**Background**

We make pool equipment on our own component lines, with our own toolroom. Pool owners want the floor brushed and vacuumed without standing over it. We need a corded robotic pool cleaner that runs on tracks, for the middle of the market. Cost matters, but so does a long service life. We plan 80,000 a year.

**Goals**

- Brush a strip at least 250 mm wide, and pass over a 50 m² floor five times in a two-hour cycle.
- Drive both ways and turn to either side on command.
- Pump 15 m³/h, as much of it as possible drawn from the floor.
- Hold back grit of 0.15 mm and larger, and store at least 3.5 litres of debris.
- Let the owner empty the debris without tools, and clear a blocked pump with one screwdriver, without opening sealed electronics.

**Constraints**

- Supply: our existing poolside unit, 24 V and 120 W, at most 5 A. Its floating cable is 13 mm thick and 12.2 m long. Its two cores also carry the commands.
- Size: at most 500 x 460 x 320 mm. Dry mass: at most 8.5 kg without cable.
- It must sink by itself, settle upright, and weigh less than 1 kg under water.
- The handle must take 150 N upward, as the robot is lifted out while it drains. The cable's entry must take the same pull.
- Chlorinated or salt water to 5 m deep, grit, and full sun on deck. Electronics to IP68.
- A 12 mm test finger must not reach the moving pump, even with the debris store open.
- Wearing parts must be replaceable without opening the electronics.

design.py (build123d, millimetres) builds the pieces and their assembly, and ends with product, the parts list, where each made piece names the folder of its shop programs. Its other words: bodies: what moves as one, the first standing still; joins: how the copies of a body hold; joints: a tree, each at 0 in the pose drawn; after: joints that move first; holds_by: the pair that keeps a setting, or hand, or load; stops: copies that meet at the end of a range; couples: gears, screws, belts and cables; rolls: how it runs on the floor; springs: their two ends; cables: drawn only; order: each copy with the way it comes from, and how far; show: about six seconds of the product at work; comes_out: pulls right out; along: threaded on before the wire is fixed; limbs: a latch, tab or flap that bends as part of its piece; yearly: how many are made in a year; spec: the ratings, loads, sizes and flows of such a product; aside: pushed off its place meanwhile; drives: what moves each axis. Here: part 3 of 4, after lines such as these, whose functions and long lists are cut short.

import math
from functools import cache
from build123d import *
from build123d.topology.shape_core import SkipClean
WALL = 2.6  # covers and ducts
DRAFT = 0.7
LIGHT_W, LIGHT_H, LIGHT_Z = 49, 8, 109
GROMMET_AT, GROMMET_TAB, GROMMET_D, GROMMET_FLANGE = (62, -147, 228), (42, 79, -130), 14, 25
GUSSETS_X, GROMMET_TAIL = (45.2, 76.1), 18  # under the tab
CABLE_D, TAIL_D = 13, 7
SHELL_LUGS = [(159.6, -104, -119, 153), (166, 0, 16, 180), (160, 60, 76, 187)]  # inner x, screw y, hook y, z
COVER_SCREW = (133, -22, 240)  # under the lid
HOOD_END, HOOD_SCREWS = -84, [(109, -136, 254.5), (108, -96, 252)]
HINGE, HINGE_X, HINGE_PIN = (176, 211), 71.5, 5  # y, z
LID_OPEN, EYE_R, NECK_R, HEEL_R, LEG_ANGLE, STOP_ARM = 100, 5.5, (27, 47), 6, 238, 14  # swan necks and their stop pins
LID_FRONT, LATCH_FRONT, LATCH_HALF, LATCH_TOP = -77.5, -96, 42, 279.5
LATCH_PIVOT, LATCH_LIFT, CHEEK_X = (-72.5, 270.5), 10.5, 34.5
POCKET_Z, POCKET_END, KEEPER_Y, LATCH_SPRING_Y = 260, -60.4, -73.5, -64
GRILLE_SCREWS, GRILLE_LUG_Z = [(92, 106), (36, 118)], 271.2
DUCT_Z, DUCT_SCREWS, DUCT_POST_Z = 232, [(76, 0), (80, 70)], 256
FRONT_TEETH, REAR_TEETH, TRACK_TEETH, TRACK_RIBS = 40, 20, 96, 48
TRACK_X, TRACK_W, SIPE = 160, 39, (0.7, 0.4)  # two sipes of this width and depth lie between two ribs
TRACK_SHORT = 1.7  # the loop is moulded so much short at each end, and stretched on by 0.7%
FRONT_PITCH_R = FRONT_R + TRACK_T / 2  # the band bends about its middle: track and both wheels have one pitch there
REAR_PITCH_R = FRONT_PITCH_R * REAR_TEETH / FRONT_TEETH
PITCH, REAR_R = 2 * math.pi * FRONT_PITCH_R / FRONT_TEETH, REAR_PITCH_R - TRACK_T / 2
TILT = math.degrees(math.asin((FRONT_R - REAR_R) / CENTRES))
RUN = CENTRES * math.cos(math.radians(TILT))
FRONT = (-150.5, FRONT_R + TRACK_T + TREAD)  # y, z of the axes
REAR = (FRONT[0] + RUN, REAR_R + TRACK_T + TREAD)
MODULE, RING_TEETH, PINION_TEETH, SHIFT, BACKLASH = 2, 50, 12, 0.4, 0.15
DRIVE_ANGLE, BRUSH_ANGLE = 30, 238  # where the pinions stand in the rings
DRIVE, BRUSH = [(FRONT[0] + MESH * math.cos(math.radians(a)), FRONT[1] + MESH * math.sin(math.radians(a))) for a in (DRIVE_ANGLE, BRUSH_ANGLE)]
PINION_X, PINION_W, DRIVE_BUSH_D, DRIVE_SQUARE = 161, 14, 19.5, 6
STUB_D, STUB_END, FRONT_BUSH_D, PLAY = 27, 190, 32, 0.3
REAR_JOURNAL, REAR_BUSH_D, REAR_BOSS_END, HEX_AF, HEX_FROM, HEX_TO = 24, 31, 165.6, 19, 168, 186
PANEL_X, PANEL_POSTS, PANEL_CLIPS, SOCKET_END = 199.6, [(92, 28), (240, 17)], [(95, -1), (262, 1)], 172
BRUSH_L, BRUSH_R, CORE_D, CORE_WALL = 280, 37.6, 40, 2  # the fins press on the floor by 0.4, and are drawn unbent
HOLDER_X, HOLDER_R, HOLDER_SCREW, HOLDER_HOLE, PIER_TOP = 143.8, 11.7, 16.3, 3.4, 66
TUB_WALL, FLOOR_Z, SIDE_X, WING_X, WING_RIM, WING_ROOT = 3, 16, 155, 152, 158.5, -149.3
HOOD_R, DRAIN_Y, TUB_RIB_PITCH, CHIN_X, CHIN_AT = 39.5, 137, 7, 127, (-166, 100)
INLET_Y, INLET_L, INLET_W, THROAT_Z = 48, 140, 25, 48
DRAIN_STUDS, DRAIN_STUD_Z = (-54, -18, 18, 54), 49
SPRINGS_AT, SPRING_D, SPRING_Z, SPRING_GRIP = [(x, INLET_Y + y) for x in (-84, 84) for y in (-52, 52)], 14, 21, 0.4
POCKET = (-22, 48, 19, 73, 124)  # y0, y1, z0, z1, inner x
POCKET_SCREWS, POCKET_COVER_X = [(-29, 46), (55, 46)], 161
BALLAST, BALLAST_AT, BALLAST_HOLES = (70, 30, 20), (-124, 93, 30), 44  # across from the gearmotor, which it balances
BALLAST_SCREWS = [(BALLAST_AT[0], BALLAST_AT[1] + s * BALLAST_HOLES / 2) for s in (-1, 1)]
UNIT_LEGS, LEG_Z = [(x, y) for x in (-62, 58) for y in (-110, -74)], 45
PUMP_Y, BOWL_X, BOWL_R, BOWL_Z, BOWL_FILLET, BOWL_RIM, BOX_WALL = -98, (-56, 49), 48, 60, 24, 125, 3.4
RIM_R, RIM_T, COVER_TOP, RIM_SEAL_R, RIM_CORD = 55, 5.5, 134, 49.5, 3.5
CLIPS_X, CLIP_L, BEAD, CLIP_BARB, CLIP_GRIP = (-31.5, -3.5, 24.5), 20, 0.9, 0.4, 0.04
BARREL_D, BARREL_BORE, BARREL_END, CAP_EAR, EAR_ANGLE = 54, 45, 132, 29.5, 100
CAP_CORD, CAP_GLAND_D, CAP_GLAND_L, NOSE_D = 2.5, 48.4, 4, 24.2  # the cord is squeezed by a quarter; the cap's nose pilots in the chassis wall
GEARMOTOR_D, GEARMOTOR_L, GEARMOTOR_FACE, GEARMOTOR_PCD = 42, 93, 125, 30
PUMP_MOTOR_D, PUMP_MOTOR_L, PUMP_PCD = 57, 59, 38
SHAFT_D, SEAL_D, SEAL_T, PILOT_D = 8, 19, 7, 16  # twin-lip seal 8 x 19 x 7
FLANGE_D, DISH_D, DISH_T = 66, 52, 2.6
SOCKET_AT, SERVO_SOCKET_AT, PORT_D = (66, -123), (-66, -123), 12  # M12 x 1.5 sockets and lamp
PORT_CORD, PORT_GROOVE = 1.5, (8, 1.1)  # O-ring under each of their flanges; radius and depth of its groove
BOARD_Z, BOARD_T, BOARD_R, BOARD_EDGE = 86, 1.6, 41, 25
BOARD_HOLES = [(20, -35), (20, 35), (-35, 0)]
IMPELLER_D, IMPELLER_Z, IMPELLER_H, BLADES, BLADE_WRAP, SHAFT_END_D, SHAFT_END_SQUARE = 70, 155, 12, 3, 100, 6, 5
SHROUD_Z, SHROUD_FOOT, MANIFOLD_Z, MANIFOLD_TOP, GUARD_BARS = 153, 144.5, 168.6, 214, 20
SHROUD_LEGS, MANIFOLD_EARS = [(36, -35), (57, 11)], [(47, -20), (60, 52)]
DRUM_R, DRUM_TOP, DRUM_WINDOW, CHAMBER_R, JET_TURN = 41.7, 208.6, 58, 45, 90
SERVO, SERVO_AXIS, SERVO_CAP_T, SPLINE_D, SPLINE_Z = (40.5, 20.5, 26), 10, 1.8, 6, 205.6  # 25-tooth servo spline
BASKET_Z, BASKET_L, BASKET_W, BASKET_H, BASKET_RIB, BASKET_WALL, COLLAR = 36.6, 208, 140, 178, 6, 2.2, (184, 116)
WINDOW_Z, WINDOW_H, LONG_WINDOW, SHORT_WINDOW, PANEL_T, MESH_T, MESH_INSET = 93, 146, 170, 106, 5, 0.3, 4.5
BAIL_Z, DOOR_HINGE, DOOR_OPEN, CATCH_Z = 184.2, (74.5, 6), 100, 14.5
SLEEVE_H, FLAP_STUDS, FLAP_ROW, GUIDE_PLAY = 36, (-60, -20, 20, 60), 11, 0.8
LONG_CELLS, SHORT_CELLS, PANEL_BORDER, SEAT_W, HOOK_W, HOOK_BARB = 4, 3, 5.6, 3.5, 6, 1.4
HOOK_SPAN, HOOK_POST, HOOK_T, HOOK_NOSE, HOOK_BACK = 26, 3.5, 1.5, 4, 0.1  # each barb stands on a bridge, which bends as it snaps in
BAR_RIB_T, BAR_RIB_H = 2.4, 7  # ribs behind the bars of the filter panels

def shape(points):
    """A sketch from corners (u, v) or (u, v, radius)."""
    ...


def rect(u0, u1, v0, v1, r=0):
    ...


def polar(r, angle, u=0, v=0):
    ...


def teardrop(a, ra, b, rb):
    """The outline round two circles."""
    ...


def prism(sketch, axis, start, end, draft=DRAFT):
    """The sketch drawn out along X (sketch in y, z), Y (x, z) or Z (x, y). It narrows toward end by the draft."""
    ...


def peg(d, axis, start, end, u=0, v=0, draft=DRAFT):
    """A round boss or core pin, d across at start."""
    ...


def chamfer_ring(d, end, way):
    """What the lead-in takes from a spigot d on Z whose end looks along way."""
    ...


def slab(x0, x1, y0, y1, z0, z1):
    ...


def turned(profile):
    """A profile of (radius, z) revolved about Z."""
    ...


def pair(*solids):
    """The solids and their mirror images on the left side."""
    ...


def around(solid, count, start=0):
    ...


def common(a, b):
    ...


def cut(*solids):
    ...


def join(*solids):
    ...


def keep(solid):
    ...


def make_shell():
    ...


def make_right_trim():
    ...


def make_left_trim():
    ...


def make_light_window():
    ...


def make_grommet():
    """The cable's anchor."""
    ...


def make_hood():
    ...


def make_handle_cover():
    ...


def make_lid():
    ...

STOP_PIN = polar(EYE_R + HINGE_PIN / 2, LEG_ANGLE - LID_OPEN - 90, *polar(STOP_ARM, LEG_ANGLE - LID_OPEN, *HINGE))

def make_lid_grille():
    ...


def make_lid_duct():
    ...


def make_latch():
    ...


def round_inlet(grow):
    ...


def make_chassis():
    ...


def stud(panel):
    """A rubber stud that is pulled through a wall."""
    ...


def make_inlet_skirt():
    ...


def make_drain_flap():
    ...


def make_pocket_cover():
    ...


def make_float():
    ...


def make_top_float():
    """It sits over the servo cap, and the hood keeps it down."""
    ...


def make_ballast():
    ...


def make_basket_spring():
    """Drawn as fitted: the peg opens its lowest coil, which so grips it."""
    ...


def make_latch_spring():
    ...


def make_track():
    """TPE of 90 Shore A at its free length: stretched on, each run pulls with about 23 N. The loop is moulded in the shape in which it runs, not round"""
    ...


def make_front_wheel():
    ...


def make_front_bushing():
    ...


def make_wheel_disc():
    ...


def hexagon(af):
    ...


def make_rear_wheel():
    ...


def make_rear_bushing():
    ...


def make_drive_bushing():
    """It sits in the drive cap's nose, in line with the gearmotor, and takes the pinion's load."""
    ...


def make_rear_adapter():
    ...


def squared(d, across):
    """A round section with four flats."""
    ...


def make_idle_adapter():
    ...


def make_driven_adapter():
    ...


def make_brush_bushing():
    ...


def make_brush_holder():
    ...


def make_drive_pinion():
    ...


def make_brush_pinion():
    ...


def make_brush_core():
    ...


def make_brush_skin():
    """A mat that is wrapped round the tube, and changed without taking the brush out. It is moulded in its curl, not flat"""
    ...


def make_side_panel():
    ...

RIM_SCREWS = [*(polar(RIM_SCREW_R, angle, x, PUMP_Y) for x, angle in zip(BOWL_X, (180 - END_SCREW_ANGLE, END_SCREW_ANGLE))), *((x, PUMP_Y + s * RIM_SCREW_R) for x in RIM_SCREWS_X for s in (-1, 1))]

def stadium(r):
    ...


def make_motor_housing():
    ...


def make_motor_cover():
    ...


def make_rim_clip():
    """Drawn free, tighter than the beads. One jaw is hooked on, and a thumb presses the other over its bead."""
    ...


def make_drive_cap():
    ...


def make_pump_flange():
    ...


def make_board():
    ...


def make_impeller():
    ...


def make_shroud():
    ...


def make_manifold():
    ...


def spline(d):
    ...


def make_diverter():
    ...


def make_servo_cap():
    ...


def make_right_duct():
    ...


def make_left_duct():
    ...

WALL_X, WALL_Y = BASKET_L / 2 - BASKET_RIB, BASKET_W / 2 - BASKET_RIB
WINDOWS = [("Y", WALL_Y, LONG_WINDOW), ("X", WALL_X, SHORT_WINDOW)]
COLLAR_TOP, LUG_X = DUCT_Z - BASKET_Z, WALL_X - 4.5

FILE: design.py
def window(width, grow):
    return rect(-width / 2 - grow, width / 2 + grow, WINDOW_Z - WINDOW_H / 2 - grow, WINDOW_Z + WINDOW_H / 2 + grow, 4 + max(grow, -2))


def basket_ledge(z, thick):
    """A flange round the walls that thickens toward them."""
    return Solid.make_loft([Plane.XY.offset(z + h) * rect(inset - BASKET_L / 2, BASKET_L / 2 - inset, inset - BASKET_W / 2, BASKET_W / 2 - inset).outer_wire()
                            for inset, h in ((0, 0), (0, thick), (BASKET_RIB + 0.5, thick * 1.1))], ruled=True)


def basket_rooms():
    """What the main core leaves hollow."""
    x, y = COLLAR[0] / 2 - BASKET_WALL, COLLAR[1] / 2 - BASKET_WALL
    return [prism(rect(1.8 - WALL_X, WALL_X - 1.8, 1.8 - WALL_Y, WALL_Y - 1.8, 3), "Z", -1, BASKET_H - BASKET_WALL, 0.5), prism(rect(-x, x, -y, y, 6), "Z", COLLAR_TOP + 1, BASKET_H - 4, 0.5)]


def bail_bosses():
    return [prism(rect(-6, 6, s * (COLLAR[1] / 2 - 5), s * (COLLAR[1] / 2 - 1)), "Z", BASKET_H - BASKET_WALL, BAIL_Z + 6) for s in (-1, 1)]


def bail_pin_holes(d):
    return [peg(d, "Y", s * (COLLAR[1] / 2 - 5.5), s * (COLLAR[1] / 2 + 8), 0, BAIL_Z, 0) for s in (-1, 1)]


def door_pin_holes(d):
    return pair(peg(d, "X", LUG_X - 1, BASKET_L / 2 + 1, *DOOR_HINGE, 0))


def make_basket_frame():
    y, z = DOOR_HINGE
    stop = DOOR_OPEN - math.degrees(math.atan2(z, 4.5))
    lug = shape([(WALL_Y - 1, 0), (BASKET_W / 2, 0), polar(4.4, -85, y, z), polar(4.4, -30, y, z), polar(4.4, 10, y, z), polar(4.4, stop, y, z), polar(9.5, stop, y, z), (WALL_Y - 1, 22)])
    with BuildPart() as frame:
        with BuildSketch():
            RectangleRounded(2 * WALL_X, 2 * WALL_Y, 4)
        extrude(amount=BASKET_H)
        join(basket_ledge(0, BASKET_WALL), basket_ledge(BASKET_H, -BASKET_WALL), prism(rect(-COLLAR[0] / 2, COLLAR[0] / 2, -COLLAR[1] / 2, COLLAR[1] / 2, 8), "Z", BASKET_H, COLLAR_TOP, 0.5))
        for axis, wall, width in WINDOWS:  # rims that take the filter panels
            join(*(prism(window(width, 2.2), axis, s * (wall - 0.5), s * (wall + BASKET_RIB)) for s in (-1, 1)))
            cut(*(p for s in (-1, 1) for p in (prism(window(width, 0.2), axis, s * (wall + BASKET_RIB + 1), s * wall, 0.5), prism(window(width, -SEAT_W), axis, s * (wall + 1), s * (wall - 4.5)))))
        join(*pair(prism(lug, "X", LUG_X, WALL_X, 0.5)), prism(shape([(1 - WALL_Y, CATCH_Z - 3), (-WALL_Y - 5, CATCH_Z - 2.8), (-WALL_Y - 7, CATCH_Z - 0.6), (-WALL_Y - 7, CATCH_Z - 0.05), (1 - WALL_Y, CATCH_Z + 0.1)]), "X", -9, 9, 0))  # hinge lugs, catch
        cut(*basket_rooms())
        join(*bail_bosses())
        cut(*bail_pin_holes(3.95), *door_pin_holes(2.95))
    return frame.part


def mesh(width):
    with BuildPart() as cloth:
        with BuildSketch():
            RectangleRounded(width - MESH_INSET, WINDOW_H - MESH_INSET, 2)
        extrude(amount=MESH_T)
    return cloth.part


def panel_grid(width, cells):
    """Pitch of the openings, across and up."""
    return (width - 2 * PANEL_BORDER + 3.2) / cells, (WINDOW_H - 2 * PANEL_BORDER + 3.2) / 2


def panel_hooks(width, cells):
    """For each hook: the way it faces, its place on the seat's edge with X outward, and the depth of the basket's wall there."""
    pitch, high = panel_grid(width, cells)
    spots = [(angle, s * (width / 2 - SEAT_W), t * high / 2) for angle, s in ((0, 1), (180, -1)) for t in (-1, 1)]
    spots += [(90 * s, pitch * (k - (cells - 1) / 2), s * (WINDOW_H / 2 - SEAT_W)) for s in (-1, 1) for k in range(1, cells - 1)]
    return [(angle % 360, Pos(u, v, -PANEL_T / 2) * Rot(0, 0, angle), 2.05 + (WINDOW_Z + v + HOOK_W / 2) * math.tan(math.radians(0.5))) for angle, u, v in spots]


def panel_hook(deep):
    """A bridge with a barb in its middle. The barb's square back holds a clogged panel against the pump; a thumb inside the basket pulls the bridge aside to free it."""
    half, face, end = HOOK_SPAN / 2, -0.2, -deep - HOOK_NOSE
    bridge = prism(rect(face - HOOK_T, face, -half - HOOK_POST, half + HOOK_POST), "Z", 0.5, end, 0.5).cut(prism(rect(-half, half, 1 - deep, 1), "X", -3, 1, 0))
    barb = shape([(face - 0.5, 0.3 - deep), (0, -deep), (HOOK_BARB, -deep - HOOK_BACK), (HOOK_BARB, -deep - 0.8), (face - 0.5, end + 0.1)])
    return bridge.fuse(prism(barb, "Y", -HOOK_W / 2, HOOK_W / 2, 0))


def bar_rib(length):
    """A rib along X on the inner face of a bar. Its sloped ends stop short of the bridges."""
    half, root, run = length / 2 - SEAT_W - HOOK_T - 0.5, -PANEL_T / 2, 2 * BAR_RIB_H
    side = shape([(-half, 0), (-half, root), (run - half, root - BAR_RIB_H), (half - run, root - BAR_RIB_H), (half, root), (half, 0)])
    return common(prism(rect(-length / 2, length / 2, -BAR_RIB_T / 2, BAR_RIB_T / 2), "Z", root + 0.5, root - BAR_RIB_H - 1, 0.5), prism(side, "Y", -BAR_RIB_T, BAR_RIB_T, 0))


def filter_panel(width, cells):
    pitch, high = panel_grid(width, cells)
    with BuildPart() as panel:
        add([prism(rect(-width / 2, width / 2, -WINDOW_H / 2, WINDOW_H / 2, 4), "Z", 0, z, 0.5) for z in (-PANEL_T / 2, PANEL_T / 2)])
        with GridLocations(pitch, high, cells, 2):
            add([prism(rect(1.6 - pitch / 2, pitch / 2 - 1.6, 1.6 - high / 2, high / 2 - 1.6, 2), "Z", z, 0, 0) for z in (-PANEL_T / 2, PANEL_T / 2)], mode=Mode.SUBTRACT)
        add(bar_rib(width))
        with GridLocations(pitch, 0, cells - 1, 1):
            add(bar_rib(WINDOW_H), rotation=(0, 0, 90))
        join(*(place * panel_hook(deep) for _, place, deep in panel_hooks(width, cells)))
        cut(mesh(width))
    return panel.part


def make_long_mesh():
    return mesh(LONG_WINDOW)


def make_short_mesh():
    return mesh(SHORT_WINDOW)


def make_long_panel():
    return filter_panel(LONG_WINDOW, LONG_CELLS)


def make_short_panel():
    return filter_panel(SHORT_WINDOW, SHORT_CELLS)


def make_bail():
    """It lies round one end of the collar; its origin is the basket's."""
    x, y, half = COLLAR[0] / 2 + 3, COLLAR[1] / 2 + 0.4, BAIL_Z - BASKET_H
    with BuildPart() as bail:
        add([prism(shape([(-half, -y - 4), (x + 4, -y - 4, 12), (x + 4, y + 4, 12), (-half, y + 4), (-half, y), (x, y, 8), (x, -y, 8), (-half, -y)]), "Z", BAIL_Z, BAIL_Z + s * half) for s in (-1, 1)])
        keep(prism(teardrop((0, BAIL_Z), half - 0.3, (x + 12, BAIL_Z), half + 0.3), "Y", -y - 5, y + 5, 0))
        cut(*bail_pin_holes(4 + PLAY))
    return bail.part


def door_holes():
    mouth = prism(rect(-INLET_L / 2 - 2, INLET_L / 2 + 2, -INLET_W / 2 - 2, FLAP_ROW - 5, 2), "Z", SLEEVE_H - WALL - 1, SLEEVE_H + 1, 0)
    return [mouth, *(peg(4.2, "Z", SLEEVE_H - WALL - 1, SLEEVE_H + 1, x, FLAP_ROW, 0) for x in FLAP_STUDS)]

def make_basket_door():
    (y, z), front = DOOR_HINGE, -BASKET_W / 2
    tab = [(front + 4, -WALL), (front - 3.6, -WALL), (front - 3.2, CATCH_Z + 9), (front - 2.2, CATCH_Z + 9), (front + 0.1, CATCH_Z + 1), (front + 0.1, CATCH_Z), (front - 1.3, CATCH_Z), (front - 1.45, 0), (front + 4, 0)]
    with BuildPart() as door:
        with BuildSketch():
            RectangleRounded(BASKET_L, BASKET_W, 2)
            with Locations(*[(s * (LUG_X + BASKET_L / 2) / 2, y) for s in (-1, 1)]):
                Rectangle(BASKET_L / 2 - LUG_X, 9)
            with Locations(*[(s * (LUG_X + BASKET_L / 2) / 2, y - 5) for s in (-1, 1)]):
                Rectangle(BASKET_L / 2 - LUG_X, 6)
        extrude(amount=-WALL)
        with BuildSketch():  # lip inside the frame
            RectangleRounded(2 * WALL_X - 5.4, 2 * WALL_Y - 5.4, 3)
            RectangleRounded(2 * WALL_X - 8.6, 2 * WALL_Y - 8.6, 1.5, mode=Mode.SUBTRACT)
        extrude(amount=2.5)
        join(prism(round_inlet(5.4), "Z", -1, SLEEVE_H))  # sleeve over the throat
        join(prism(shape(tab), "X", -8, 8, 0), *pair(prism(shape([(y - 4.1, -1), (y + 4.5, -1), (y + 4.3, z + 4.2, 4), (y - 3.9, z + 4.2, 4)]), "X", WALL_X + PLAY, BASKET_L / 2 - 1, 0.5)))
        cut(prism(round_inlet(2.75), "Z", -WALL - 1, SLEEVE_H - WALL), prism(round_inlet(4.6), "Z", -WALL - 0.1, -0.3, 45), *door_holes())  # bore with its lead-in
        cut(slab(-8.01, 8.01, front - 1.45, front + 1, -WALL - 1, 0.01), *door_pin_holes(3 + PLAY))  # window under the hook
        join(*pair(prism(rect(8, 12, front - 3.6, front + 1), "Z", -WALL, 0, 0)))
    return door.part


def make_inlet_flap():
    with BuildPart() as flap:
        with BuildSketch():
            with Locations((0, FLAP_ROW)):
                RectangleRounded(INLET_L + 10, INLET_W + 10, 4)
        extrude(amount=-1.5)
        cut(slab(-INLET_L, INLET_L, 4, 7, -2, -0.8))  # the groove in which it bends
        with Locations(*[(x, 0) for x in FLAP_STUDS]):
            add(stud(WALL))
    return flap.part


# ======================================================================== bought parts
def pan_screw(d, length, head, high, tip):
    with BuildPart() as screw:
        with BuildSketch(Plane.XZ):
            Polygon((0, high), (head * 0.32, high), (head / 2, high * 0.55), (head / 2, 0), (d / 2, 0), (d / 2, tip - length), (d / 2 - tip * 0.5, -length), (0, -length), align=None)
        revolve(axis=Axis.Z)
        with BuildSketch(Plane.XY.offset(high)):  # cross recess
            Rectangle(head * 0.55, d * 0.2)
            Rectangle(d * 0.2, head * 0.55)
        extrude(amount=-high * 0.6, mode=Mode.SUBTRACT)
    return screw.part


def make_tapping_screw(d, length):
    return pan_screw(d, length, *{2.9: (5.5, 2.41), 3.5: (6.6, 2.9), 4.2: (8, 3.49)}[d], 0.8 * d)


def make_machine_screw(d, length):
    return pan_screw(d, length, *{3: (5.6, 2.4), 4: (8, 3.1)}[d], 0.12 * d)


def make_pin(d, length):
    """Half-length grooved pin, ISO 8745. The ridges beside its grooves, which bite into the hole, are left off"""
    with BuildPart() as pin:
        Cylinder(d / 2, length, align=(Align.CENTER, Align.CENTER, Align.MIN))
        chamfer(pin.edges().filter_by(GeomType.CIRCLE), d / 10)
        cut(*around(prism(shape([(0.35 * d, -0.1), (0.6 * d, -0.1), (0.6 * d, length / 2), (0.51 * d, length / 2)]), "Y", -d / 20, d / 20, 0), 3))
    return pin.part


def make_o_ring(bore, cord):
    with BuildPart() as ring:
        Torus((bore + cord) / 2, cord / 2)
    return ring.part


def make_rim_seal():
    with BuildPart() as ring:
        with BuildSketch(Plane.YZ):
            with Locations((PUMP_Y - RIM_SEAL_R, 0)):
                Circle(RIM_CORD / 2)
        sweep(path=stadium(RIM_SEAL_R).outer_wire())
    return ring.part


def revolved(profile):
    with BuildPart() as part:
        with BuildSketch(Plane.XZ):
            add(shape(profile))
        revolve(axis=Axis.Z)
    return part.part


def make_shaft_seal():
    r, lip = SEAL_D / 2, SHAFT_D / 2
    return revolved([(lip, 0), (r, 0), (r, SEAL_T), (r - 1.5, SEAL_T), (r - 1.5, 2), (lip + 2, 2), (lip + 2, SEAL_T - 1), (lip + 0.8, SEAL_T - 1), (lip, SEAL_T - 2), (lip + 0.8, 2), (lip, 0.8)])


def motor_case(d, length, seam, pcd, thread):
    """Its face is at z = 0, with a pilot and four tapped holes."""
    r, bore = d / 2, SHAFT_D / 2 + 0.05
    with BuildPart() as case:
        add(revolved([(bore, 2), (PILOT_D / 2, 2), (PILOT_D / 2, 0), (r, 0, 0.5), (r, 0.5 - seam), (r - 0.5, -seam), (r, -0.5 - seam), (r, -length, 2), (0, -length), (0, -20), (bore, -20)]))
        with PolarLocations(pcd / 2, 4, 45):
            Hole(thread / 2, 9)
    return case.part


def make_gearmotor():
    return motor_case(GEARMOTOR_D, GEARMOTOR_L, 48, GEARMOTOR_PCD, 3)


def make_pump_motor():
    return motor_case(PUMP_MOTOR_D, PUMP_MOTOR_L, 10, PUMP_PCD, 4)


DRIVE_SHAFT_L = PINION_X + PINION_W - 3.2 - GEARMOTOR_FACE
PUMP_FACE = COVER_TOP - BOX_WALL
PUMP_SHAFT_L = IMPELLER_Z + IMPELLER_H - 3.4 - PUMP_FACE


def motor_shaft(shoulder, end, section, d, thread):
    """Its end and its shoulder are chamfered, so that they pass the seal's lips."""
    with BuildPart() as shaft:
        add([peg(SHAFT_D, "Z", -19.9, shoulder, draft=0), prism(section, "Z", shoulder, end, 0)])
        cut(chamfer_ring(d, end, 1), *[chamfer_ring(SHAFT_D, shoulder, 1)] * (d < SHAFT_D))
        with Locations((0, 0, end)):
            Hole(thread / 2, 9)
    return shaft.part


def make_gearmotor_shaft():
    return motor_shaft(PINION_X - GEARMOTOR_FACE, DRIVE_SHAFT_L, squared(SHAFT_D, DRIVE_SQUARE), SHAFT_D, 4)


def make_pump_shaft():
    return motor_shaft(IMPELLER_Z - PUMP_FACE, PUMP_SHAFT_L, squared(SHAFT_END_D, SHAFT_END_SQUARE), SHAFT_END_D, 3)


def make_servo():
    with BuildPart() as case:
        with BuildSketch():
            with Locations((SERVO_AXIS, 0)):
                RectangleRounded(*SERVO[:2], 2)
        extrude(amount=SERVO[2])
        join(peg(13, "Z", 1, -2.4, draft=0))
        cut(peg(SPLINE_D + 0.1, "Z", -3, 8, draft=0))
    return case.part


def make_servo_output():
    end = SPLINE_Z - MANIFOLD_TOP
    with BuildPart() as output:
        add([peg(SPLINE_D, "Z", 7.9, -2.8, draft=0), prism(spline(SPLINE_D), "Z", -2.8, end, 0)])
        cut(peg(3, "Z", end - 1, end + 7.5, draft=0))
    return output.part


def make_thin_nut():
    with BuildPart() as nut:
        add(prism(hexagon(18), "Z", 0, 6, 0))
        keep(turned([(PORT_D / 2, 0), (9, 0), (10.5, 1.2), (10.5, 4.8), (9, 6), (PORT_D / 2, 6)]))
    return nut.part


def port_shank(length):
    """Thread and flange of a socket or lamp, with the groove for its O-ring."""
    r, deep = PORT_GROOVE
    return [(0, -length), (PORT_D / 2, -length), (PORT_D / 2, deep), (r, deep), (r, 0), (9, 0)]


def make_socket():
    with BuildPart() as socket:
        add(revolved([*port_shank(10), (9, 3), (7, 3), (7, 12), (5, 12), (5, 4), (0, 4)]))
        join(slab(3.8, 5.5, -0.9, 0.9, 4, 11))  # key
    return socket.part


def make_plug():
    with BuildPart() as plug_:
        add(revolved([(0, 4), (5, 4), (5, 12), (7, 12), (7, 4), (8.5, 4), (8.5, 17, 1), (6.5, 18), (6, 26), (TAIL_D / 2 + 0.8, 33), (0, 33)]))
        cut(slab(3.7, 5.6, -1, 1, 3, 11.2))
    return plug_.part


def make_lamp():
    return revolved([*port_shank(11), (9, 2), (4.5, 2.2), (3, 4, 2), (0, 4.4)])


def make_desiccant():
    with BuildPart() as bag:
        Box(36, 30, 7, align=(Align.CENTER, Align.CENTER, Align.MIN))
        fillet(bag.edges(), 3)
    return bag.part


def make_swivel():
    r = CABLE_D / 2
    return revolved([(0, -55), (r + 1, -55), (10, -36), (16, -28, 4), (16, -0.6), (15, 0), (16, 0.6), (16, 28, 4), (10, 36), (r + 1, 55), (0, 55)])


def make_supply_plug():
    with BuildPart() as plug_:
        add(revolved([(0, 0), (CABLE_D / 2 + 1, 0), (11, 30), (16, 34), (16, 54, 2), (10, 54), (10, 68), (8, 68), (8, 56), (0, 56)]))
        join(*around(slab(9.5, 12, -2, 2, 62, 66), 2), *around(peg(2.4, "Z", 55, 66, 4, 0, 0), 2, 90))  # bayonet lugs, pins
    return plug_.part


# ======================================================================== places
def on_axis(side, x, at, turn=0):
    """A round piece on a cross axis: its Z points outward, its X stands at turn from the rearward level."""
    return Plane((side * x, *at), x_dir=(0, *polar(1, turn)), z_dir=(side, 0, 0)).location


def facing(at, way):
    """A piece whose Z lies level along way (x, y), with its Y up."""
    return Plane(at, x_dir=(-way[1], way[0], 0), z_dir=(*way, 0)).location


def upside_down(*at):
    return Plane(at, x_dir=(1, 0, 0), z_dir=(0, 0, -1)).location


SIDES = (1, -1)
WHEEL_TURN = 90 - 2 * TILT + 180 / FRONT_TEETH  # a gap of each wheel stands under a cog of the track, and each pinion's tooth in a gap of its ring
REAR_TURN = 270 + math.degrees(-(math.radians(270 - WHEEL_TURN) * FRONT_PITCH_R + RUN) % PITCH / REAR_PITCH_R)
DRIVE_TURN, BRUSH_TURN = [a + (WHEEL_TURN - a) * RING_TEETH / PINION_TEETH for a in (DRIVE_ANGLE, BRUSH_ANGLE)]
PUMP, BASKET, SERVO_AT = Pos(0, PUMP_Y), Pos(0, INLET_Y, BASKET_Z), Pos(0, PUMP_Y, MANIFOLD_TOP)
LAMP_AT = Pos(0, PUMP_Y - BOWL_R + (BOWL_RIM - LIGHT_Z) * math.tan(math.radians(DRAFT)), LIGHT_Z) * Rot(90 + DRAFT, 0, 0)
POCKET_AT = ((POCKET[0] + POCKET[1]) / 2, (POCKET[2] + POCKET[3]) / 2)
LONG_PANELS = [BASKET * facing((0, s * (WALL_Y + PANEL_T / 2), WINDOW_Z), (0, s)) for s in SIDES]
SHORT_PANELS = [BASKET * facing((s * (WALL_X + PANEL_T / 2), 0, WINDOW_Z), (s, 0)) for s in SIDES]
SWIVEL_AT, SUPPLY_PLUG_AT = (40, 280, 16), (-120, 330, 16)  # behind the robot; the rest of the 12.2 m cable is left out

if __name__ == "__main__":
    track, panel, skin, core, holder = make_track(), make_side_panel(), make_brush_skin(), make_brush_core(), make_brush_holder()
    front_wheel, front_bushing, wheel_disc, brush_bushing = make_front_wheel(), make_front_bushing(), make_wheel_disc(), make_brush_bushing()
    rear_wheel, rear_bushing, rear_adapter = make_rear_wheel(), make_rear_bushing(), make_rear_adapter()
    pocket_cover, float_block, spring, clip, seal, nut = make_pocket_cover(), make_float(), make_basket_spring(), make_rim_clip(), make_shaft_seal(), make_thin_nut()
    long_panel, short_panel, long_mesh, short_mesh = make_long_panel(), make_short_panel(), make_long_mesh(), make_short_mesh()
    small, short, medium, long = (make_tapping_screw(*size) for size in ((2.9, 9.5), (3.5, 9.5), (3.5, 13), (4.2, 16)))
    m3, m4, port_seal = make_machine_screw(3, 10), make_machine_screw(4, 10), make_o_ring(PORT_D, PORT_CORD)
    assembly = Compound(children=[
        make_chassis(),  # Chassis-1
        Pos(0, INLET_Y, FLOOR_Z) * make_inlet_skirt(),  # Inlet skirt-1
        facing((0, DRAIN_Y + 0.3, DRAIN_STUD_Z), (0, -1)) * make_drain_flap(),  # Drain flap-1
        Pos(BALLAST_AT) * Rot(0, 0, 90) * make_ballast(),  # Ballast-1
        *[Pos(*at, BALLAST_AT[2] + BALLAST[2]) * make_tapping_screw(4.2, 32) for at in BALLAST_SCREWS],  # Ballast screw
        *[Pos(x, y, SPRING_Z) * spring for x, y in SPRINGS_AT],  # Basket spring
        *[on_axis(s, POCKET_COVER_X, POCKET_AT) * float_block for s in SIDES],  # Float
        *[on_axis(s, POCKET_COVER_X, POCKET_AT) * pocket_cover for s in SIDES],  # Pocket cover
        *[on_axis(s, POCKET_COVER_X + 2.4, at) * short for s in SIDES for at in POCKET_SCREWS],  # Pocket screw
        make_motor_housing(),  # Motor housing-1
        make_motor_cover(),  # Motor cover-1
        Pos(0, 0, BOWL_RIM - 1.35) * make_rim_seal(),  # Rim seal-1
        *[facing((x, PUMP_Y + s * RIM_R, BOWL_RIM + (BOX_WALL - RIM_T) / 2), (s, 0)) * clip for s in SIDES for x in CLIPS_X],  # Rim clip
        *[Pos(*at, BOWL_RIM + BOX_WALL) * medium for at in RIM_SCREWS],  # Rim screw
        *[upside_down(x, y, LEG_Z - TUB_WALL) * long for x, y in UNIT_LEGS],  # Unit screw
        Pos(BOWL_X[0], PUMP_Y, BOARD_Z) * make_board(),  # Board-1
        *[Pos(BOWL_X[0] + u, PUMP_Y + v, BOARD_Z + BOARD_T) * small for u, v in BOARD_HOLES],  # Board screw
        Pos(BOWL_X[0] + 4, PUMP_Y, BOWL_Z + BOX_WALL) * make_desiccant(),  # Desiccant-1
        LAMP_AT * make_lamp(),  # Status lamp-1
        LAMP_AT * Pos(0, 0, -BOX_WALL - 6.01) * nut,  # Lamp nut-1
        on_axis(1, GEARMOTOR_FACE, DRIVE, EAR_ANGLE) * make_drive_cap(),  # Drive cap-1
        on_axis(1, BARREL_END - CAP_GLAND_L + 1.6, DRIVE) * make_o_ring(44, CAP_CORD),  # Cap seal-1
        *[on_axis(1, BARREL_END + 3, polar(s * CAP_EAR, EAR_ANGLE, *DRIVE)) * medium for s in SIDES],  # Cap screw
        on_axis(1, GEARMOTOR_FACE, DRIVE, EAR_ANGLE) * make_gearmotor(),  # Gearmotor-1
        on_axis(1, GEARMOTOR_FACE, DRIVE, DRIVE_TURN) * make_gearmotor_shaft(),  # Gearmotor shaft-1
        *[on_axis(1, GEARMOTOR_FACE + BOX_WALL, polar(GEARMOTOR_PCD / 2, EAR_ANGLE + a, *DRIVE)) * m3 for a in range(45, 360, 90)],  # Gearmotor screw
        on_axis(1, GEARMOTOR_FACE + BOX_WALL, DRIVE) * seal,  # Shaft seal-1
        on_axis(1, WING_RIM, DRIVE) * make_drive_bushing(),  # Drive bushing-1
        on_axis(1, PINION_X, DRIVE, DRIVE_TURN) * make_drive_pinion(),  # Drive pinion-1
        on_axis(1, PINION_X + PINION_W, DRIVE) * m4,  # Drive pinion screw-1
        Pos(0, PUMP_Y, PUMP_FACE) * make_pump_flange(),  # Pump flange-1
        Pos(0, PUMP_Y, COVER_TOP + 0.95) * make_o_ring(56, 2.5),  # Flange seal-1
        Pos(0, PUMP_Y, PUMP_FACE + DISH_T) * seal,  # Shaft seal-2
        Pos(0, PUMP_Y, PUMP_FACE) * make_pump_motor(),  # Pump motor-1
        Pos(0, PUMP_Y, PUMP_FACE) * make_pump_shaft(),  # Pump shaft-1
        *[Pos(*polar(PUMP_PCD / 2, a, 0, PUMP_Y), PUMP_FACE + DISH_T) * m4 for a in range(45, 360, 90)],  # Pump motor screw
        Pos(*SOCKET_AT, COVER_TOP) * make_socket(),  # Power socket-1
        Pos(*SOCKET_AT, COVER_TOP) * make_plug(),  # Power plug-1
        Pos(*SERVO_SOCKET_AT, COVER_TOP) * make_socket(),  # Servo socket-1
        Pos(*SERVO_SOCKET_AT, COVER_TOP) * make_plug(),  # Servo plug-1
        *[upside_down(*at, PUMP_FACE) * nut for at in (SOCKET_AT, SERVO_SOCKET_AT)],  # Port nut
        *[place * Pos(0, 0, PORT_GROOVE[1] / 2) * port_seal for place in (Pos(*SOCKET_AT, COVER_TOP), Pos(*SERVO_SOCKET_AT, COVER_TOP), LAMP_AT)],  # Port seal
        Pos(0, PUMP_Y, IMPELLER_Z) * make_impeller(),  # Impeller-1
        Pos(0, PUMP_Y, IMPELLER_Z + IMPELLER_H) * m3,  # Impeller screw-1
        PUMP * make_shroud(),  # Shroud-1
        *[PUMP * Pos(s * x, y, SHROUD_FOOT + WALL) * medium for s in SIDES for x, y in SHROUD_LEGS],  # Shroud screw
        PUMP * make_manifold(),  # Manifold-1
        *[PUMP * Pos(s * x, y, MANIFOLD_Z + WALL) * medium for s in SIDES for x, y in MANIFOLD_EARS],  # Manifold screw
        PUMP * make_diverter(),  # Diverter-1
        upside_down(0, PUMP_Y, SPLINE_Z - 2.4) * make_machine_screw(3, 8),  # Diverter screw-1
        SERVO_AT * make_servo(),  # Servo-1
        SERVO_AT * make_servo_output(),  # Servo output-1
        SERVO_AT * make_servo_cap(),  # Servo cap-1
        make_top_float(),  # Top float-1
        make_right_duct(),  # Right duct-1
        make_left_duct(),  # Left duct-1
        *[on_axis(1, 0, at, turn) * core for at, turn in ((BRUSH, BRUSH_TURN), (REAR, REAR_TURN))],  # Brush core
        *[on_axis(1, 0, at, turn) * skin for at, turn in ((BRUSH, BRUSH_TURN), (REAR, REAR_TURN))],  # Brush skin
        on_axis(1, BRUSH_L / 2, BRUSH, BRUSH_TURN) * make_idle_adapter(),  # Idle adapter-1
        on_axis(-1, BRUSH_L / 2, BRUSH, BRUSH_TURN) * make_driven_adapter(),  # Driven adapter-1
        *[on_axis(s, HOLDER_X, BRUSH) * brush_bushing for s in SIDES],  # Brush bushing
        *[on_axis(s, HOLDER_X, BRUSH, 90 - 90 * s) * holder for s in SIDES],  # Brush holder
        *[upside_down(s * (HOLDER_X + HOLDER_HOLE), BRUSH[0] + t * HOLDER_SCREW, BRUSH[1] + HOLDER_R - 3.4) * medium for s in SIDES for t in SIDES],  # Holder screw
        on_axis(-1, PINION_X, BRUSH, BRUSH_TURN) * make_brush_pinion(),  # Brush pinion-1
        on_axis(-1, PINION_X + PINION_W, BRUSH) * medium,  # Brush pinion screw-1
        *[on_axis(s, BRUSH_L / 2, REAR, REAR_TURN) * rear_adapter for s in SIDES],  # Rear adapter
        *[on_axis(s, REAR_BOSS_END, REAR) * rear_bushing for s in SIDES],  # Rear bushing
        *[on_axis(s, TRACK_X, REAR, REAR_TURN) * rear_wheel for s in SIDES],  # Rear wheel
        *[on_axis(s, HEX_TO + 3, REAR) * long for s in SIDES],  # Rear wheel screw
        *[on_axis(s, SIDE_X, FRONT) * front_bushing for s in SIDES],  # Front bushing
        *[on_axis(s, TRACK_X, FRONT, WHEEL_TURN) * front_wheel for s in SIDES],  # Front wheel
        *[on_axis(s, STUB_END, FRONT) * wheel_disc for s in SIDES],  # Wheel disc
        *[on_axis(s, STUB_END + 3, FRONT) * long for s in SIDES],  # Front wheel screw
        *[on_axis(1, s * (TRACK_X + TRACK_W / 2), (FRONT[0] + TRACK_SHORT, FRONT[1])) * track for s in SIDES],  # Track
        *[on_axis(s, PANEL_X, FRONT, -TILT) * panel for s in SIDES],  # Side panel
        make_shell(),  # Shell-1
        *[on_axis(s, x + 2.5, (y, z)) * short for s in SIDES for x, y, _, z in SHELL_LUGS],  # Shell screw
        make_light_window(),  # Light window-1
        Pos(GROMMET_AT) * make_grommet(),  # Grommet-1
        make_right_trim(),  # Right trim-1
        make_left_trim(),  # Left trim-1
        make_hood(),  # Hood-1
        make_handle_cover(),  # Handle cover-1
        *[upside_down(s * x, y, z - WALL) * small for s in SIDES for x, y, z in HOOD_SCREWS],  # Hood screw
        *[Pos(s * COVER_SCREW[0], COVER_SCREW[1], COVER_SCREW[2] + WALL) * medium for s in SIDES],  # Cover screw
        make_lid(),  # Lid-1
        make_lid_grille(),  # Lid grille-1
        *[upside_down(s * x, y, GRILLE_LUG_Z - 2.8) * small for s in SIDES for x, y in GRILLE_SCREWS],  # Grille screw
        make_lid_duct(),  # Lid duct-1
        *[upside_down(s * x, y, DUCT_POST_Z - WALL) * medium for s in SIDES for x, y in DUCT_SCREWS],  # Duct screw
        *[on_axis(s, HINGE_X - 6, HINGE) * make_pin(HINGE_PIN, 12) for s in SIDES],  # Hinge pin
        *[on_axis(s, HINGE_X - 6, STOP_PIN) * make_pin(HINGE_PIN, 12) for s in SIDES],  # Stop pin
        make_latch(),  # Latch-1
        *[on_axis(s, CHEEK_X - 5, LATCH_PIVOT) * make_pin(3, 8) for s in SIDES],  # Latch pin
        Pos(0, LATCH_SPRING_Y, POCKET_Z) * make_latch_spring(),  # Latch spring-1
        BASKET * make_basket_frame(),  # Basket frame-1
        *[place * long_panel for place in LONG_PANELS],  # Long panel
        *[place * long_mesh for place in LONG_PANELS],  # Long mesh
        *[place * short_panel for place in SHORT_PANELS],  # Short panel
        *[place * short_mesh for place in SHORT_PANELS],  # Short mesh
        BASKET * make_bail(),  # Bail-1
        *[BASKET * facing((0, s * (COLLAR[1] / 2 - 5), BAIL_Z), (0, s)) * make_pin(4, 10) for s in SIDES],  # Bail pin
        BASKET * make_basket_door(),  # Basket door-1
        *[BASKET * on_axis(s, LUG_X, DOOR_HINGE) * make_pin(3, 10) for s in SIDES],  # Door pin
        upside_down(0, INLET_Y + FLAP_ROW, BASKET_Z + SLEEVE_H) * make_inlet_flap(),  # Inlet flap-1
        facing(SWIVEL_AT, (1, 0)) * make_swivel(),  # Cable swivel-1
        facing(SUPPLY_PLUG_AT, (0, 1)) * make_supply_plug(),  # Supply plug-1
    ])


# ======================================================================== product
WHITE, BLUE, NAVY, GREY, BLACK, IVORY = "#dcdde0 plastic", "#2f86cf plastic", "#1c2630 plastic", "#3a3b3e plastic", "#17181a plastic", "#ecebe4 plastic"
POM, GF = "acetal (POM)", "PP-GF30"
MADE = {
    ("ASA", WHITE): ["Shell", "Hood", "Lid grille"],
    ("ASA", BLUE): ["Right trim", "Left trim", "Handle cover", "Lid", "Latch"],
    ("ASA", GREY): ["Side panel"],
    ("ABS", NAVY): ["Chassis", "Pocket cover"],
    ("ABS", BLACK): ["Lid duct", "Shroud", "Manifold", "Servo cap", "Right duct", "Left duct"],
    ("PC", "#cfe4f7 plastic"): ["Light window"],
    (GF, BLACK): ["Motor housing", "Motor cover", "Drive cap", "Impeller"],
    (POM, NAVY): ["Front wheel", "Rear wheel", "Wheel disc", "Brush holder", "Rear adapter", "Idle adapter", "Driven adapter"],
    (POM, IVORY): ["Front bushing", "Rear bushing", "Brush bushing", "Drive bushing", "Drive pinion", "Brush pinion", "Rim clip", "Diverter"],
    ("TPE", GREY): ["Track", "Brush skin", "Grommet", "Inlet skirt", "Drain flap", "Inlet flap"],
    ("PP", BLACK): ["Basket frame", "Long panel", "Short panel"],
    ("PP", WHITE): ["Bail", "Basket door"],
    ("PVC", GREY): ["Brush core"],
    ("fabric", "white"): ["Long mesh", "Short mesh"],
    ("foam", "white"): ["Float", "Top float"],
    ("stainless steel 316", "stainless steel"): ["Ballast", "Pump flange"],
    ("stainless steel 304", "stainless steel"): ["Basket spring", "Latch spring"],
    ("FR4", "green"): ["Board"],
}
STANDARD = {
    "TAPPING 2.9x9.5": ["Board screw", "Hood screw", "Grille screw"], "TAPPING 3.5x9.5": ["Pocket screw", "Shell screw"],
    "TAPPING 3.5x13": ["Cap screw", "Rim screw", "Shroud screw", "Manifold screw", "Holder screw", "Brush pinion screw", "Cover screw", "Duct screw"],
    "TAPPING 4.2x16": ["Unit screw", "Rear wheel screw", "Front wheel screw"], "TAPPING 4.2x32": ["Ballast screw"], "ISO4035 M12x1.5": ["Port nut", "Lamp nut"],
}
PINS = {"Hinge pin": (HINGE_PIN, 12), "Stop pin": (HINGE_PIN, 12), "Latch pin": (3, 8), "Bail pin": (4, 10), "Door pin": (3, 10)}
LOCKED = {"Diverter screw": (3, 8), "Impeller screw": (3, 10), "Drive pinion screw": (4, 10)}  # they turn with their shafts
# Both motors are ordered with their own stainless shafts and bolt circles, the servo without ears; a gearmotor from stock has a shaft of 22, too short to reach the wheel.
GEARMOTOR = "brushless planetary gear motor 42 mm, 24 V 25 W, 120 rpm, 1.8 N m, Hall sensors"
PUMP_MOTOR = "brushless motor 57 mm, 24 V 65 W, 3000 rpm, 0.2 N m, Hall sensors"
SERVO_UNIT = "waterproof low-profile servo, 5 V, 0.8 N m, 180 deg, IP68"


def thread(d, start, end, at=(0, 0), male=False):
    return {"male": male, "d": d, "pitch": {3: 0.5, 4: 0.7, 12: 1.5}[d], "from": [*at, start], "to": [*at, end]}


def unit(name, material, finish, grams, *threads):
    return {"bought": name, "material": material, "finish": finish, "grams": grams, **({"threads": list(threads)} if threads else {})}


def copies(name, count):
    return [f"{name}-{k + 1}" for k in range(count)]


def put(names, way, travel=40):
    return {"put": [names] if isinstance(names, str) else names, "from": way, "travel": travel}


def wrap(name):
    return {"put": [name], "in_place": "wound"}


def each_side(name, per_side=1, travel=40):
    names = copies(name, 2 * per_side)
    return [put(names[:per_side], RIGHT, travel), put(names[per_side:], LEFT, travel)]


def group(name, first, *steps):
    return {"group": name, "steps": [{"put": first if isinstance(first, list) else [first]}, *steps]}


def cable(d, finish, *points):
    """A cable on the frame through points; it runs along its first and last stretch at the ends."""
    ways = [Vector(points[min(k + 1, len(points) - 1)]) - Vector(points[max(k - 1, 0)]) for k in range(len(points))]
    return {"d": d, "finish": finish, "through": [["frame", list(p), [round(v, 2) for v in w.normalized()]] for p, w in zip(points, ways)]}


def on_board(u, v, up=0):
    return BOWL_X[0] + u, PUMP_Y + v, BOARD_Z + BOARD_T + 12 + up


def cross_hinge(name, moves, at, on="frame", **words):
    return {"name": name, "type": "hinge", "on": on, "moves": moves, "at": [0, *at], "axis": RIGHT, **words}


RIGHT, LEFT, BEHIND, AHEAD, ABOVE, BELOW = [1, 0, 0], [-1, 0, 0], [0, 1, 0], [0, -1, 0], [0, 0, 1], [0, 0, -1]
BASKET_LIFT = 380  # lifted this far, its door swings clear of the open lid
LID_UP, BASKET_OUT = {"latch": LATCH_LIFT, "lid": LID_OPEN}, {"latch": LATCH_LIFT, "lid": LID_OPEN, "basket": BASKET_LIFT}

product = {
    "name": "Robotic pool cleaner",
    "yearly": 80000,
    "pieces": {
        **{name: {"folder": name.lower().replace(" ", "_"), "material": material, "finish": finish} for (material, finish), names in MADE.items() for name in names},
        **{name: {"bought": size, "material": "stainless steel 316", "finish": "stainless steel"} for size, names in STANDARD.items() for name in names},
        **{name: unit(f"grooved pin ISO 8745 {d} x {length}", "stainless steel 316", "stainless steel", round(0.0062 * d * d * length, 1)) for name, (d, length) in PINS.items()},
        **{name: unit(f"pan screw M{d}x{length} with locking patch", "stainless steel 316", "stainless steel", 1, thread(d, 0, -length, male=True)) for name, (d, length) in LOCKED.items()},
        "Gearmotor": unit(GEARMOTOR, "steel", "steel", 560, *(thread(3, 0, -9, polar(GEARMOTOR_PCD / 2, a)) for a in range(45, 360, 90))),
        "Gearmotor shaft": unit(GEARMOTOR, "stainless steel 316", "stainless steel", 25, thread(4, DRIVE_SHAFT_L, DRIVE_SHAFT_L - 9)),
        "Pump motor": unit(PUMP_MOTOR, "steel", "black paint", 520, *(thread(4, 0, -9, polar(PUMP_PCD / 2, a)) for a in range(45, 360, 90))),
        "Pump shaft": unit(PUMP_MOTOR, "stainless steel 316", "stainless steel", 20, thread(3, PUMP_SHAFT_L, PUMP_SHAFT_L - 9)),
        "Servo": unit(SERVO_UNIT, "PA6", BLACK, 44),
        "Servo output": unit(SERVO_UNIT, "stainless steel 316", "stainless steel", 3, thread(3, SPLINE_Z - MANIFOLD_TOP, SPLINE_Z - MANIFOLD_TOP + 7.5)),
        "Gearmotor screw": unit("self-sealing pan screw M3x10 with O-ring under the head", "stainless steel 316", "stainless steel", 1, thread(3, 0, -10, male=True)),
        "Pump motor screw": unit("self-sealing pan screw M4x10 with O-ring under the head", "stainless steel 316", "stainless steel", 2, thread(4, 0, -10, male=True)),
        "Shaft seal": unit("twin-lip rotary shaft seal 8 x 19 x 7, stainless spring", "rubber NBR", "black rubber", 3),
        "Rim seal": unit("O-ring 162 x 3.5, 50 Shore A", "rubber EPDM", "black rubber", 6),
        "Cap seal": {"bought": "ORING 44x2.5", "material": "rubber EPDM"},
        "Port seal": {"bought": "ORING 12x1.5", "material": "rubber EPDM"},
        "Flange seal": {"bought": "ORING 56x2.5", "material": "rubber EPDM"},
        "Servo socket": unit("sealed keyed panel socket M12, 3 pins, 30 V 4 A, IP68", "PA6", BLACK, 8, thread(12, 0, -10, male=True)),
        "Servo plug": unit("sealed keyed cable plug, 3 pins, 30 V 4 A, IP68, overmoulded", "PA6", BLACK, 12),
        "Power socket": unit("sealed keyed panel socket M12, 2 pins, 30 V 8 A, IP68", "PA6", BLACK, 8, thread(12, 0, -10, male=True)),
        "Power plug": unit("sealed keyed cable plug, 2 pins, 30 V 8 A, IP68, overmoulded", "PA6", BLACK, 14),
        "Status lamp": unit("sealed RGB indicator lamp M12, LED 3.3 V 0.1 W, IP68", "PC", "clear", 3, thread(12, 0, -11, male=True)),
        "Desiccant": unit("silica gel bag 5 g", "fabric", "white", 5),
        "Cable swivel": unit("floating cable swivel with slip ring, 2 poles, 30 V 8 A, IP68", "ABS", BLUE, 70),
        "Supply plug": unit("keyed bayonet cable plug, 2 pins, 30 V 8 A, overmoulded", "PA6", BLACK, 35),
    },
    "bodies": {
        "frame": [],
        "drive shaft": ["Gearmotor shaft-1", "Drive pinion-1", "Drive pinion screw-1"],
        "right wheel": ["Front wheel-1"],
        "left wheel": ["Front wheel-2"],
        "rear roller": ["Brush core-2", "Brush skin-2", *copies("Rear adapter", 2), *copies("Rear wheel", 2), *copies("Rear wheel screw", 2)],
        "front brush": ["Brush core-1", "Brush skin-1", "Idle adapter-1", "Driven adapter-1", "Brush pinion-1", "Brush pinion screw-1"],
        "impeller": ["Pump shaft-1", "Impeller-1", "Impeller screw-1"],
        "diverter": ["Servo output-1", "Diverter-1", "Diverter screw-1"],
        "lid": ["Lid-1", "Lid grille-1", "Lid duct-1", *copies("Grille screw", 4), *copies("Duct screw", 4), *copies("Latch pin", 2), "Latch spring-1"],
        "latch": ["Latch-1"],
        "basket": ["Basket frame-1", *(c for name in ("Long panel", "Long mesh", "Short panel", "Short mesh", "Bail pin", "Door pin") for c in copies(name, 2))],
        "bail": ["Bail-1"],
        "door": ["Basket door-1", "Inlet flap-1"],
    },
    "joins": [
        *[[c, "Chassis-1", "snap"] for c in ("Inlet skirt-1", "Drain flap-1", *copies("Side panel", 2))],
        *[[c, "Chassis-1", "press"] for c in (*copies("Basket spring", 4), *copies("Rear bushing", 2), *copies("Hinge pin", 2), *copies("Stop pin", 2))],
        *[[c, "Motor housing-1", "snap"] for c in copies("Rim clip", 6)],
        *[[c, "Motor cover-1", "snap"] for c in copies("Rim clip", 6)],
        ["Desiccant-1", "Motor housing-1", "clamp"],  # the soft bag is wedged between two ribs
        *[[f"{name} plug-1", f"{name} socket-1", "press"] for name in ("Power", "Servo")],  # it is pushed on, and its own ring then locks it
        ["Drive bushing-1", "Drive cap-1", "press"], ["Shaft seal-1", "Drive cap-1", "press"], ["Shaft seal-2", "Pump flange-1", "press"],
        ["Servo cap-1", "Manifold-1", "snap"], *[[c, "Shroud-1", "snap"] for c in ("Right duct-1", "Left duct-1")],
        *[[f"Brush skin-{k}", f"Brush core-{k}", "snap"] for k in (1, 2)],
        *[[f"Brush bushing-{k}", f"Brush holder-{k}", "press"] for k in (1, 2)],
        *[[c, "Brush core-1", "snap"] for c in ("Idle adapter-1", "Driven adapter-1")],
        *[[c, "Brush core-2", "snap"] for c in copies("Rear adapter", 2)],
        ["Light window-1", "Shell-1", "press"],  # a light press, until two ribs of the chassis back it
        *[[c, "Shell-1", "snap"] for c in ("Grommet-1", "Right trim-1", "Left trim-1")],
        *[[c, "Lid-1", "press"] for c in copies("Latch pin", 2)],
        *[[c, "Basket frame-1", "press"] for name in ("Bail pin", "Door pin") for c in copies(name, 2)],
        *[[c, "Basket frame-1", "snap"] for name in ("Long panel", "Short panel") for c in copies(name, 2)],
        *[[f"{size} panel-{k}", f"{size} mesh-{k}", "overmould"] for size in ("Long", "Short") for k in (1, 2)],
        ["Inlet flap-1", "Basket door-1", "snap"],
    ],

    "joints": [
        cross_hinge("drive", "drive shaft", DRIVE),
        cross_hinge("right wheel", "right wheel", FRONT),
        cross_hinge("rear roller", "rear roller", REAR),
        cross_hinge("left wheel", "left wheel", FRONT),
        cross_hinge("front brush", "front brush", BRUSH),
        {"name": "impeller", "type": "hinge", "on": "frame", "moves": "impeller", "at": [0, PUMP_Y, IMPELLER_Z], "axis": ABOVE},
        {"name": "diverter", "type": "hinge", "on": "frame", "moves": "diverter", "at": [0, PUMP_Y, MANIFOLD_TOP], "axis": ABOVE, "range": [-JET_TURN, JET_TURN]},
        cross_hinge("lid", "lid", HINGE, axis=LEFT, range=[0, LID_OPEN], after={"latch": LATCH_LIFT}, holds_by=["Latch-1", "Hood-1"]),
        cross_hinge("latch", "latch", LATCH_PIVOT, on="lid", axis=LEFT, range=[0, LATCH_LIFT]),
        {"name": "basket", "type": "slide", "on": "frame", "moves": "basket", "at": [0, INLET_Y, BASKET_Z], "axis": ABOVE, "range": [0, BASKET_LIFT], "after": LID_UP, "comes_out": True, "holds_by": "hand"},
        {"name": "bail", "type": "hinge", "on": "basket", "moves": "bail", "at": [0, INLET_Y, BASKET_Z + BAIL_Z], "axis": AHEAD, "range": [0, 180], "after": LID_UP, "holds_by": "hand"},
        cross_hinge("door", "door", (INLET_Y + DOOR_HINGE[0], BASKET_Z + DOOR_HINGE[1]), on="basket", range=[0, DOOR_OPEN], after={**BASKET_OUT, "door latch": 8}, holds_by=["Basket door-1", "Basket frame-1"]),
    ],
    "limbs": [
        {"name": "door latch", "of": "Basket door-1", "box": [[-9, -BASKET_W / 2 - 5, 0.5], [9, -BASKET_W / 2 + 1, CATCH_Z + 10]], "at": [0, INLET_Y - BASKET_W / 2 - 2.5, BASKET_Z + 0.5], "axis": RIGHT, "range": [0, 8]},
    ],
    "stops": [
        {"joint": "lid", "at": LID_OPEN, "between": ["Lid grille-1", "Stop pin-1"]},
        {"joint": "latch", "at": LATCH_LIFT, "between": ["Latch-1", "Lid-1"]},
        {"joint": "door", "at": DOOR_OPEN, "between": ["Basket door-1", "Basket frame-1"]},
    ],
    "couples": [
        {"follows": "right wheel", "drive": "drive", "ratio": PINION_TEETH / RING_TEETH, "between": ["Front wheel-1", "Drive pinion-1"]},
        {"follows": "rear roller", "drive": "right wheel", "between": ["Rear wheel-1", "Front wheel-1"], "belt": "Track-1"},
        {"follows": "left wheel", "drive": "rear roller", "between": ["Front wheel-2", "Rear wheel-2"], "belt": "Track-2"},
        {"follows": "front brush", "drive": "left wheel", "ratio": RING_TEETH / PINION_TEETH, "between": ["Brush pinion-1", "Front wheel-2"]},
    ],
    "rolls": {"along": AHEAD, "wheels": [["rear roller", "Brush skin-2"]], "driven_by": "rear roller"},
    "springs": [{"copy": "Latch spring-1", "from": ["lid", [0, LATCH_SPRING_Y, POCKET_Z]], "to": ["latch", [0, LATCH_SPRING_Y, LATCH_TOP - 7]]}],
    "drives": [
        {"joint": "drive", "by": ["Gearmotor-1", "Gearmotor shaft-1"], "rated": 1.8, "peak": 4, "speed": 720},
        {"joint": "impeller", "by": ["Pump motor-1", "Pump shaft-1"], "rated": 0.2, "peak": 0.4, "speed": 18000},
        {"joint": "diverter", "by": ["Servo-1", "Servo output-1"], "rated": 0.3, "peak": 0.8, "speed": 300},
    ],
    # Electrics. The poolside supply (24 V, 120 W; its button is the stop, and cuts all power) is a cabinet of its own.
    #   24 V, 5 A: supply plug, floating cable, swivel, tail, power plug and socket, J1, fuse F1, choke L2, shunt R1.
    #   Commands and reports ride on the two cores as a 5 MHz carrier, which modem U7 takes off ahead of the choke.
    #   5 V, 2 A from converter U1: Hall sensors and, behind resettable fuse F2, the servo. 3.3 V, 0.1 A from U2: controller U3, inertial sensor U4, modem, status lamp.
    #   Pump motor (3.2 A, limited to 6.4 A in its phases): driver U5, phases on J2, Hall sensors on J4. Gearmotor (1.4 A, limited to 3.1 A): driver U6, phases on J3, Hall sensors on J5.
    #   At rated load the supply gives 3.2 + 1.4 + 0.3 = 4.9 A. The peaks are starting torques, at under a third of the voltage; the controller
    #   reads the supply's current on U8 and slows the pump to keep it under 5 A.
    #   Servo: J6, inner lead, servo socket and plug. Status lamp: J7. There are no brakes and no fan.
    #   The leads end in plugs on the board, which are left off
    "cables": [
        cable(CABLE_D, "#1f78c8 rubber", (*GROMMET_AT[:2], GROMMET_AT[2] + 4), (64, -141, 248), (70, -127, 273), (80, -113, 287), (98, -103, 294), (124, -96, 292), (152, -85, 278), (178, -72, 260),
              (200, -46, 229), (214, 21, 166), (220, 107, 89), (220, 164, 49), (214, 224, 22), (186, 265, 14), (140, 280, 16), (SWIVEL_AT[0] + 55, *SWIVEL_AT[1:])),
        cable(CABLE_D, "#1f78c8 rubber", (SWIVEL_AT[0] - 55, *SWIVEL_AT[1:]), (-70, 280, 16), (-105, 295, 16), SUPPLY_PLUG_AT),
        cable(TAIL_D, "#1f78c8 rubber", (*GROMMET_AT[:2], GROMMET_AT[2] + 4), (*GROMMET_AT[:2], GROMMET_AT[2] - GROMMET_TAIL), (64, -135, 190), (*SOCKET_AT, 170), (*SOCKET_AT, COVER_TOP + 33)),
        cable(3.5, "black rubber", (*SERVO_SOCKET_AT, COVER_TOP + 33), (*SERVO_SOCKET_AT, 180), (-63, -126, 202), (-46, -130, 217), (-24, -130, 219), (-11, -123, 218), (-8, -112, 218), (-8, -108, 218)),
        # The leads from the cover lie in loops, so that the pump head can stand beside the open bowl: supply, pump phases, pump Hall sensors, servo.
        *[cable(2.2, colour, (SOCKET_AT[0] + d, SOCKET_AT[1], COVER_TOP - 10), (66.5 + d, -120.5, 117), (70 + d, -110, 112.5), (76 + d, -86, 115), (62 + d / 2, -65 + d, 118), (20, -61 + d, 121), (-16, -61 + d, 123),
                (-35 - d, -76 + d / 2, 124), (-41 - d, -103, 123), (-46 - d, -125, 117), on_board(8 - 1.5 * d, -33, 6), on_board(8 - 1.5 * d, -33)) for colour, d in (("red rubber", -1.3), ("black rubber", 1.3))],
        cable(3, "black rubber", (27, -89, 84), (42, -86, 85), (58, -82, 90), (62, -70, 96), (48, -62, 101), (15, -63, 106), (-15, -63, 112), (-32, -68, 117), (-44, -74, 113), on_board(9, 21.5, 3), on_board(9, 21.5)),
        cable(2.4, "grey rubber", (27, -89, 78), (42, -85, 78), (58, -80, 83), (61, -69, 89), (47, -61, 94), (15, -59, 98), (-15, -59, 103), (-33, -61, 109), (-43, -65, 107), on_board(9, 31, -2), on_board(9, 31, -6)),
        cable(3, "black rubber", (*SERVO_SOCKET_AT, COVER_TOP - 10), (-66, -121, 116), (-63, -112, 110), (-57, -100, 112), (-58, -88, 119), (-71, -84, 124), (-83, -94, 125), (-84, -109, 119), (-76, -116, 110),
              (-67, -109, 105), (-68, -97, 107), (-77, -90, 110), (-84, -87, 104), on_board(-29, 11, -6)),
        # The gearmotor's leads leave its end face, so that they go ahead of it through the barrel.
        cable(3, "black rubber", (GEARMOTOR_FACE - GEARMOTOR_L, -131, 91), (16, -132, 91), (-10, -132, 92), (-28, -125, 100), (-42, -110, 106), (-50, -92, 111), (-58, -80, 115), (-66, -76.5, 111), on_board(-13, 21.5)),
        cable(2.4, "grey rubber", (GEARMOTOR_FACE - GEARMOTOR_L, -131, 86), (16, -132, 86), (-10, -131, 87), (-25, -122, 94), (-37, -107, 102), (-47, -90, 105), (-55, -74, 108), (-63, -68, 106), on_board(-11, 31, -2), on_board(-11, 31, -6)),
        *[cable(1, f"{colour} rubber", (0, -134.8, 106.7 + 1.2 * k), (-4, -130.5, 106.7 + 1.2 * k), (-20, -135, 106.7 + 1.2 * k), (-50, -138, 106.7 + 1.2 * k), on_board(-3 - 2 * k, -35, 1), on_board(-3 - 2 * k, -35, -6))
          for k, colour in enumerate(("blue", "green", "red", "black"))],
    ],
    "order": [
        {"put": ["Chassis-1"]},
        put("Inlet skirt-1", BELOW), put("Drain flap-1", BEHIND, 90),
        put(copies("Basket spring", 4), ABOVE, 210), put("Ballast-1", ABOVE, 200), put(copies("Ballast screw", 2), ABOVE, 200),
        *each_side("Float", travel=80), *each_side("Pocket cover"), *each_side("Pocket screw", 2, 50),
        group("drive", "Drive cap-1", put("Shaft seal-1", RIGHT), put(["Gearmotor-1", "Gearmotor shaft-1"], LEFT, 60), put(copies("Gearmotor screw", 4), RIGHT, 60), put("Cap seal-1", LEFT, 110)),
        group("pump flange", "Pump flange-1", put("Shaft seal-2", ABOVE), put("Flange seal-1", BELOW)),
        group("power socket", "Power socket-1", put("Port seal-1", BELOW)), group("servo socket", "Servo socket-1", put("Port seal-2", BELOW)), group("lamp", "Status lamp-1", put("Port seal-3", BEHIND)),
        group("pump head", "Motor cover-1", put("@pump flange", ABOVE), put(["Pump motor-1", "Pump shaft-1"], BELOW, 60), put(copies("Pump motor screw", 4), ABOVE, 60),
              put(["@power socket", "@servo socket"], ABOVE), put(copies("Port nut", 2), BELOW, 70)),
        group("motor unit", "Motor housing-1", put("@lamp", AHEAD), put("Lamp nut-1", BEHIND, 20), put("Desiccant-1", ABOVE, 70), put("Board-1", ABOVE, 50), put(copies("Board screw", 3), ABOVE, 60),
              put("@drive", RIGHT, 110), put(copies("Cap screw", 2), RIGHT, 60), put("Rim seal-1", ABOVE), put("@pump head", ABOVE, 70),  # its leads are plugged in while it stands beside the bowl
              put(copies("Rim screw", 6), ABOVE), put(copies("Rim clip", 6)[:3], BEHIND), put(copies("Rim clip", 6)[3:], AHEAD),
              put("Shroud-1", ABOVE), put(copies("Shroud screw", 4), ABOVE, 90)),
        {"put": ["@motor unit"], "path": [[-22, 0, 0], [0, 0, 190]]}, put(copies("Unit screw", 4), BELOW, 60),
        put("Drive bushing-1", RIGHT), put("Drive pinion-1", RIGHT), put("Drive pinion screw-1", RIGHT), put("Power plug-1", ABOVE, 120),
        {"put": ["Right duct-1"], "path": [[14, 0, 0], [0, 0, 90]]}, {"put": ["Left duct-1"], "path": [[-14, 0, 0], [0, 0, 90]]},
